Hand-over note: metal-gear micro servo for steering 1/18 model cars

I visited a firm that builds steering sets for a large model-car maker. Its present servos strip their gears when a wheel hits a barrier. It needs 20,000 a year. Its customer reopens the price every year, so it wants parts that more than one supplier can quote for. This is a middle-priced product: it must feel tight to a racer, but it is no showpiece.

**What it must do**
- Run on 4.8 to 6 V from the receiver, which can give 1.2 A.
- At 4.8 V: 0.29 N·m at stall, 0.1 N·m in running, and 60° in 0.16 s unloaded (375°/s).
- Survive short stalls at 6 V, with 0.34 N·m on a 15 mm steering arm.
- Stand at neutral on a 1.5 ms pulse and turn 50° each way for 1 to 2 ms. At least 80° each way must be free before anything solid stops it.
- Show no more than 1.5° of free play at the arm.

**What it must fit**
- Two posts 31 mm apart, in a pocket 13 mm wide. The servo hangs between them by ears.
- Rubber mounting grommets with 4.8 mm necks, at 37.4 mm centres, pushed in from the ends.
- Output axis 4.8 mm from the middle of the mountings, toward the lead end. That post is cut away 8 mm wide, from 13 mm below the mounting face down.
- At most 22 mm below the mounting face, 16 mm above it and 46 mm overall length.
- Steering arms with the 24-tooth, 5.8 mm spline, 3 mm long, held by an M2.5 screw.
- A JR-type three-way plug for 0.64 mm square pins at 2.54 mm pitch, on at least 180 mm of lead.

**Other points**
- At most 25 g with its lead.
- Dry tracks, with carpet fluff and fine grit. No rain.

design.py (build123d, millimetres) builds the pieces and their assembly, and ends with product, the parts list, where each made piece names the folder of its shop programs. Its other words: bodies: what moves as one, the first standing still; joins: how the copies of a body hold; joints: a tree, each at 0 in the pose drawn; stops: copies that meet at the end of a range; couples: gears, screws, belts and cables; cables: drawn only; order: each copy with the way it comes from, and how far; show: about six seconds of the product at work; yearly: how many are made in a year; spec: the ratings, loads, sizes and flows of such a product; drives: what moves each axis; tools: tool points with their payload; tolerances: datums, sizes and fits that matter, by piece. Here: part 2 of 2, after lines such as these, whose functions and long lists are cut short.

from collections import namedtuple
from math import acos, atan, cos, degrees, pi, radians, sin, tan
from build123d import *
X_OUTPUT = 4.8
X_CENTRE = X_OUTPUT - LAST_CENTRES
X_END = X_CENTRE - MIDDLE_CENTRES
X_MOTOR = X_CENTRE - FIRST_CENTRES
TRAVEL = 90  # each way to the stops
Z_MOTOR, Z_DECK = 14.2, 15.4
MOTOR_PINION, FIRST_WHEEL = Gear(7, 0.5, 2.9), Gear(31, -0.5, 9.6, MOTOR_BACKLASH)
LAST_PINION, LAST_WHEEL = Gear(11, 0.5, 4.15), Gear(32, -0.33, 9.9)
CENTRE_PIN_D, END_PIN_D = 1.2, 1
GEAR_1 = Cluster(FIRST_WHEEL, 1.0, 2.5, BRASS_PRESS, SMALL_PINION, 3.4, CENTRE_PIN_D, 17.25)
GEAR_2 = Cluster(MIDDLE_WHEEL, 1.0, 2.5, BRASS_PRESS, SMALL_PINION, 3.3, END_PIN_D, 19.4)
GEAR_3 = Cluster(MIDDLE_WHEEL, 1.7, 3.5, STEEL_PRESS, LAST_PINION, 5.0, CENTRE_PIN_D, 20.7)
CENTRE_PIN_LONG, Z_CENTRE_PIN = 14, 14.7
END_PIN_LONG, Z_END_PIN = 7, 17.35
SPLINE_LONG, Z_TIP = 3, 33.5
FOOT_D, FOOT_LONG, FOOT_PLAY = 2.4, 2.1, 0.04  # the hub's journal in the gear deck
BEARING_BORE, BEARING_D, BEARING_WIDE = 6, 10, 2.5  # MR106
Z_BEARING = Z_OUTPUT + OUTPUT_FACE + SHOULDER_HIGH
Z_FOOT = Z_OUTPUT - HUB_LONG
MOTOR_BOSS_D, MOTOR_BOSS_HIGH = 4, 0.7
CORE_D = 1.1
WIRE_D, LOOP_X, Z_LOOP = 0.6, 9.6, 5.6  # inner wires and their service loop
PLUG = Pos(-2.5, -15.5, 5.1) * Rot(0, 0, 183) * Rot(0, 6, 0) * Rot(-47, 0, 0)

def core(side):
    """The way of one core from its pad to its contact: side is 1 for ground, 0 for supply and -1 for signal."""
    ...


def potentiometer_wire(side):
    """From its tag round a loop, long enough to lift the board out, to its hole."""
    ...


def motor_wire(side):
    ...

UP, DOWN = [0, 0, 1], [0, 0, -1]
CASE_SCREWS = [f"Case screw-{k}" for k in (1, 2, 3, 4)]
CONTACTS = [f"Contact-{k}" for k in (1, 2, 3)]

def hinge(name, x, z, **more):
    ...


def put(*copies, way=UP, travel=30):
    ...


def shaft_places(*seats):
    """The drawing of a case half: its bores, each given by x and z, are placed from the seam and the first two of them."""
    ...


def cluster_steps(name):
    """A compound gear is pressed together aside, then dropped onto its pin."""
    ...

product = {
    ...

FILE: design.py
    # Teeth, pins and hub run in grease, which is no piece
    "joins": [
        *[[f"{name} pinion-1", f"{name} wheel-1", "press"] for name in ("First", "Second", "Third")],
        ["Motor pinion-1", "Motor rotor-1", "press"],
        ["Centre pin-1", "Middle case-1", "press"],
        ["End pin-1", "Middle case-1", "press"],
        ["Potentiometer shaft-1", "Output gear-1", "press"],
        ["Inner ring-1", "Output gear-1", "press"],
        ["Motor can-1", "Middle case-1", "glue"],
        ["Board-1", "Middle case-1", "glue"],
        ["Label-1", "Top case-1", "glue"],
        *[[name, "Plug housing-1", "snap"] for name in CONTACTS],
    ],
    "joints": [
        hinge("output", X_OUTPUT, Z_BEARING, range=[-TRAVEL, TRAVEL]),
        hinge("third gear", X_CENTRE, GEAR_3.z),
        hinge("second gear", X_END, GEAR_2.z),
        hinge("first gear", X_CENTRE, GEAR_1.z),
        hinge("rotor", X_MOTOR, Z_MOTOR),
    ],
    # Pulses of 1 to 2 ms command 50 degrees each way and the longest 85, short of the stops; the potentiometer ends at 105.
    "stops": [{"joint": "output", "at": end, "between": ["Output gear-1", "Middle case-1"]} for end in (-TRAVEL, TRAVEL)],
    "couples": [
        {"follows": "third gear", "drive": "output", "ratio": -LAST_WHEEL.teeth / GEAR_3.pinion.teeth, "between": ["Third pinion-1", "Output gear-1"]},
        {"follows": "second gear", "drive": "third gear", "ratio": -GEAR_3.wheel.teeth / GEAR_2.pinion.teeth, "between": ["Second pinion-1", "Third wheel-1"]},
        {"follows": "first gear", "drive": "second gear", "ratio": -GEAR_2.wheel.teeth / GEAR_1.pinion.teeth, "between": ["First pinion-1", "Second wheel-1"]},
        {"follows": "rotor", "drive": "first gear", "ratio": -GEAR_1.wheel.teeth / MOTOR_PINION.teeth, "between": ["Motor pinion-1", "First wheel-1"]},
    ],
    # At 4.8 V, less the bridge's drop: 2.17 mNm x 206 x 0.66 gives 0.29 Nm at stall, and 14000 rpm / 206 turns 60 degrees in under 0.16 s.
    "drives": [{"joint": "output", "by": ["Motor can-1", "Motor rotor-1"], "rated": 0.1, "peak": 0.29, "speed": 375, "brake": False}],
    "tools": [{"on": "Output gear-1", "at": [X_OUTPUT, 0, Z_TIP], "payload_kg": 0.65}],
    # Supply rail: 4.8 to 6 V from the receiver on the red core, back on the black one; 8 mA at rest, 0.77 to 0.96 A at stall.
    # Logic rail: 3.3 V, 5 mA, from the board's regulator, for the controller and the potentiometer.
    # Motor: the board's H-bridge of four 4 A MOSFETs with two level shifters, by the two wires under the board. Plus on its red wire turns it clockwise, seen on its shaft.
    # Potentiometer: its ends on the logic rail and ground, its wiper on the controller's analogue input, by three wires.
    # Command: pulses on the yellow core; longer ones turn the output clockwise. There is no brake or stop button: without pulses the bridge lets go.
    # The controller is programmed through the pads under the board; it closes the position loop with a dead band of 6 us.
    # The board is tinned, and its parts and wires are soldered, with SAC305: tin with 3% silver and 0.5% copper.
    "cables": [
        *[{"d": CORE_D, "finish": f"{colour} plastic", "through": core(side)} for side, colour in ((1, "#26242b"), (0, "#e8200c"), (-1, "#ffdc3c"))],
        *[{"d": WIRE_D, "finish": f"{colour} plastic", "through": potentiometer_wire(side)} for side, colour in ((1, "black"), (0, "white"), (-1, "red"))],
        *[{"d": WIRE_D, "finish": f"{colour} plastic", "through": motor_wire(side)} for side, colour in ((1, "red"), (-1, "black"))],
    ],
    "order": [
        {"put": ["Middle case-1"]},
        put("Potentiometer-1", "Potentiometer shaft-1", way=DOWN),
        put("Potentiometer screw-1", way=DOWN),
        {"group": "motor", "steps": [{"put": ["Motor can-1", "Motor rotor-1"]}, put("Motor pinion-1", travel=5)]},
        put("@motor", way=DOWN),
        put("Centre pin-1", "End pin-1"),
        *cluster_steps("First"),
        *cluster_steps("Second"),
        *cluster_steps("Third"),
        {"group": "output", "steps": [{"put": ["Output gear-1"]}, put("Inner ring-1", "Outer ring-1", travel=10)]},
        # The potentiometer is centred first and backed from below; the hub is pressed onto its flats as the lug enters the middle of its track.
        put("@output"),
        put("Top case-1"),
        # The grommet is threaded on and the lead soldered beforehand, so that it goes in with the board
        put("Board-1", way=DOWN),
        put("Grommet-1", way=DOWN),
        put("Bottom cover-1", way=DOWN),
        put(*CASE_SCREWS, way=DOWN),
        put("Label-1"),
        {"group": "plug", "steps": [{"put": ["Plug housing-1"]}, put(*CONTACTS, way=list(-Plane(PLUG).x_dir), travel=15)]},
        put("@plug"),
    ],
    "show": [
        {"move": {"output": 50}, "seconds": 1},
        {"move": {"output": -50}, "seconds": 1.2},
        {"move": {"output": TRAVEL - 5}, "seconds": 1.4},
        {"move": {"output": 5 - TRAVEL}, "seconds": 1.6},
        {"move": {"output": 0}, "seconds": 1},
    ],
    "tolerances": {
        "Middle case": shaft_places((X_CENTRE, Z_CENTRE_PIN + CENTRE_PIN_D), (X_OUTPUT, Z_FOOT + FOOT_LONG / 2), (X_END, Z_END_PIN + END_PIN_D), (X_MOTOR, Z_MOTOR + MOTOR_BOSS_HIGH)),
        "Top case": shaft_places((X_CENTRE, Z_CENTRE_PIN + CENTRE_PIN_LONG - CENTRE_PIN_D), (X_OUTPUT, Z_BEARING + BEARING_WIDE / 2), (X_END, Z_END_PIN + END_PIN_LONG - END_PIN_D / 2)),
        "Third pinion": {"features": [{"at": [0, 0, GEAR_3.face / 2], "d": GEAR_3.bore + GEAR_3.press, "size": "h5"}]},
    },
    "spec": {
        "grams": 18,
        "volts": 4.8,
        "watts": 3.6,
        "mates": [["Output gear-1", "M2.5"]],
        "loads": [{"joint": "output", "newton_metres": 0.34}],  # stall at 6 V
    },
}
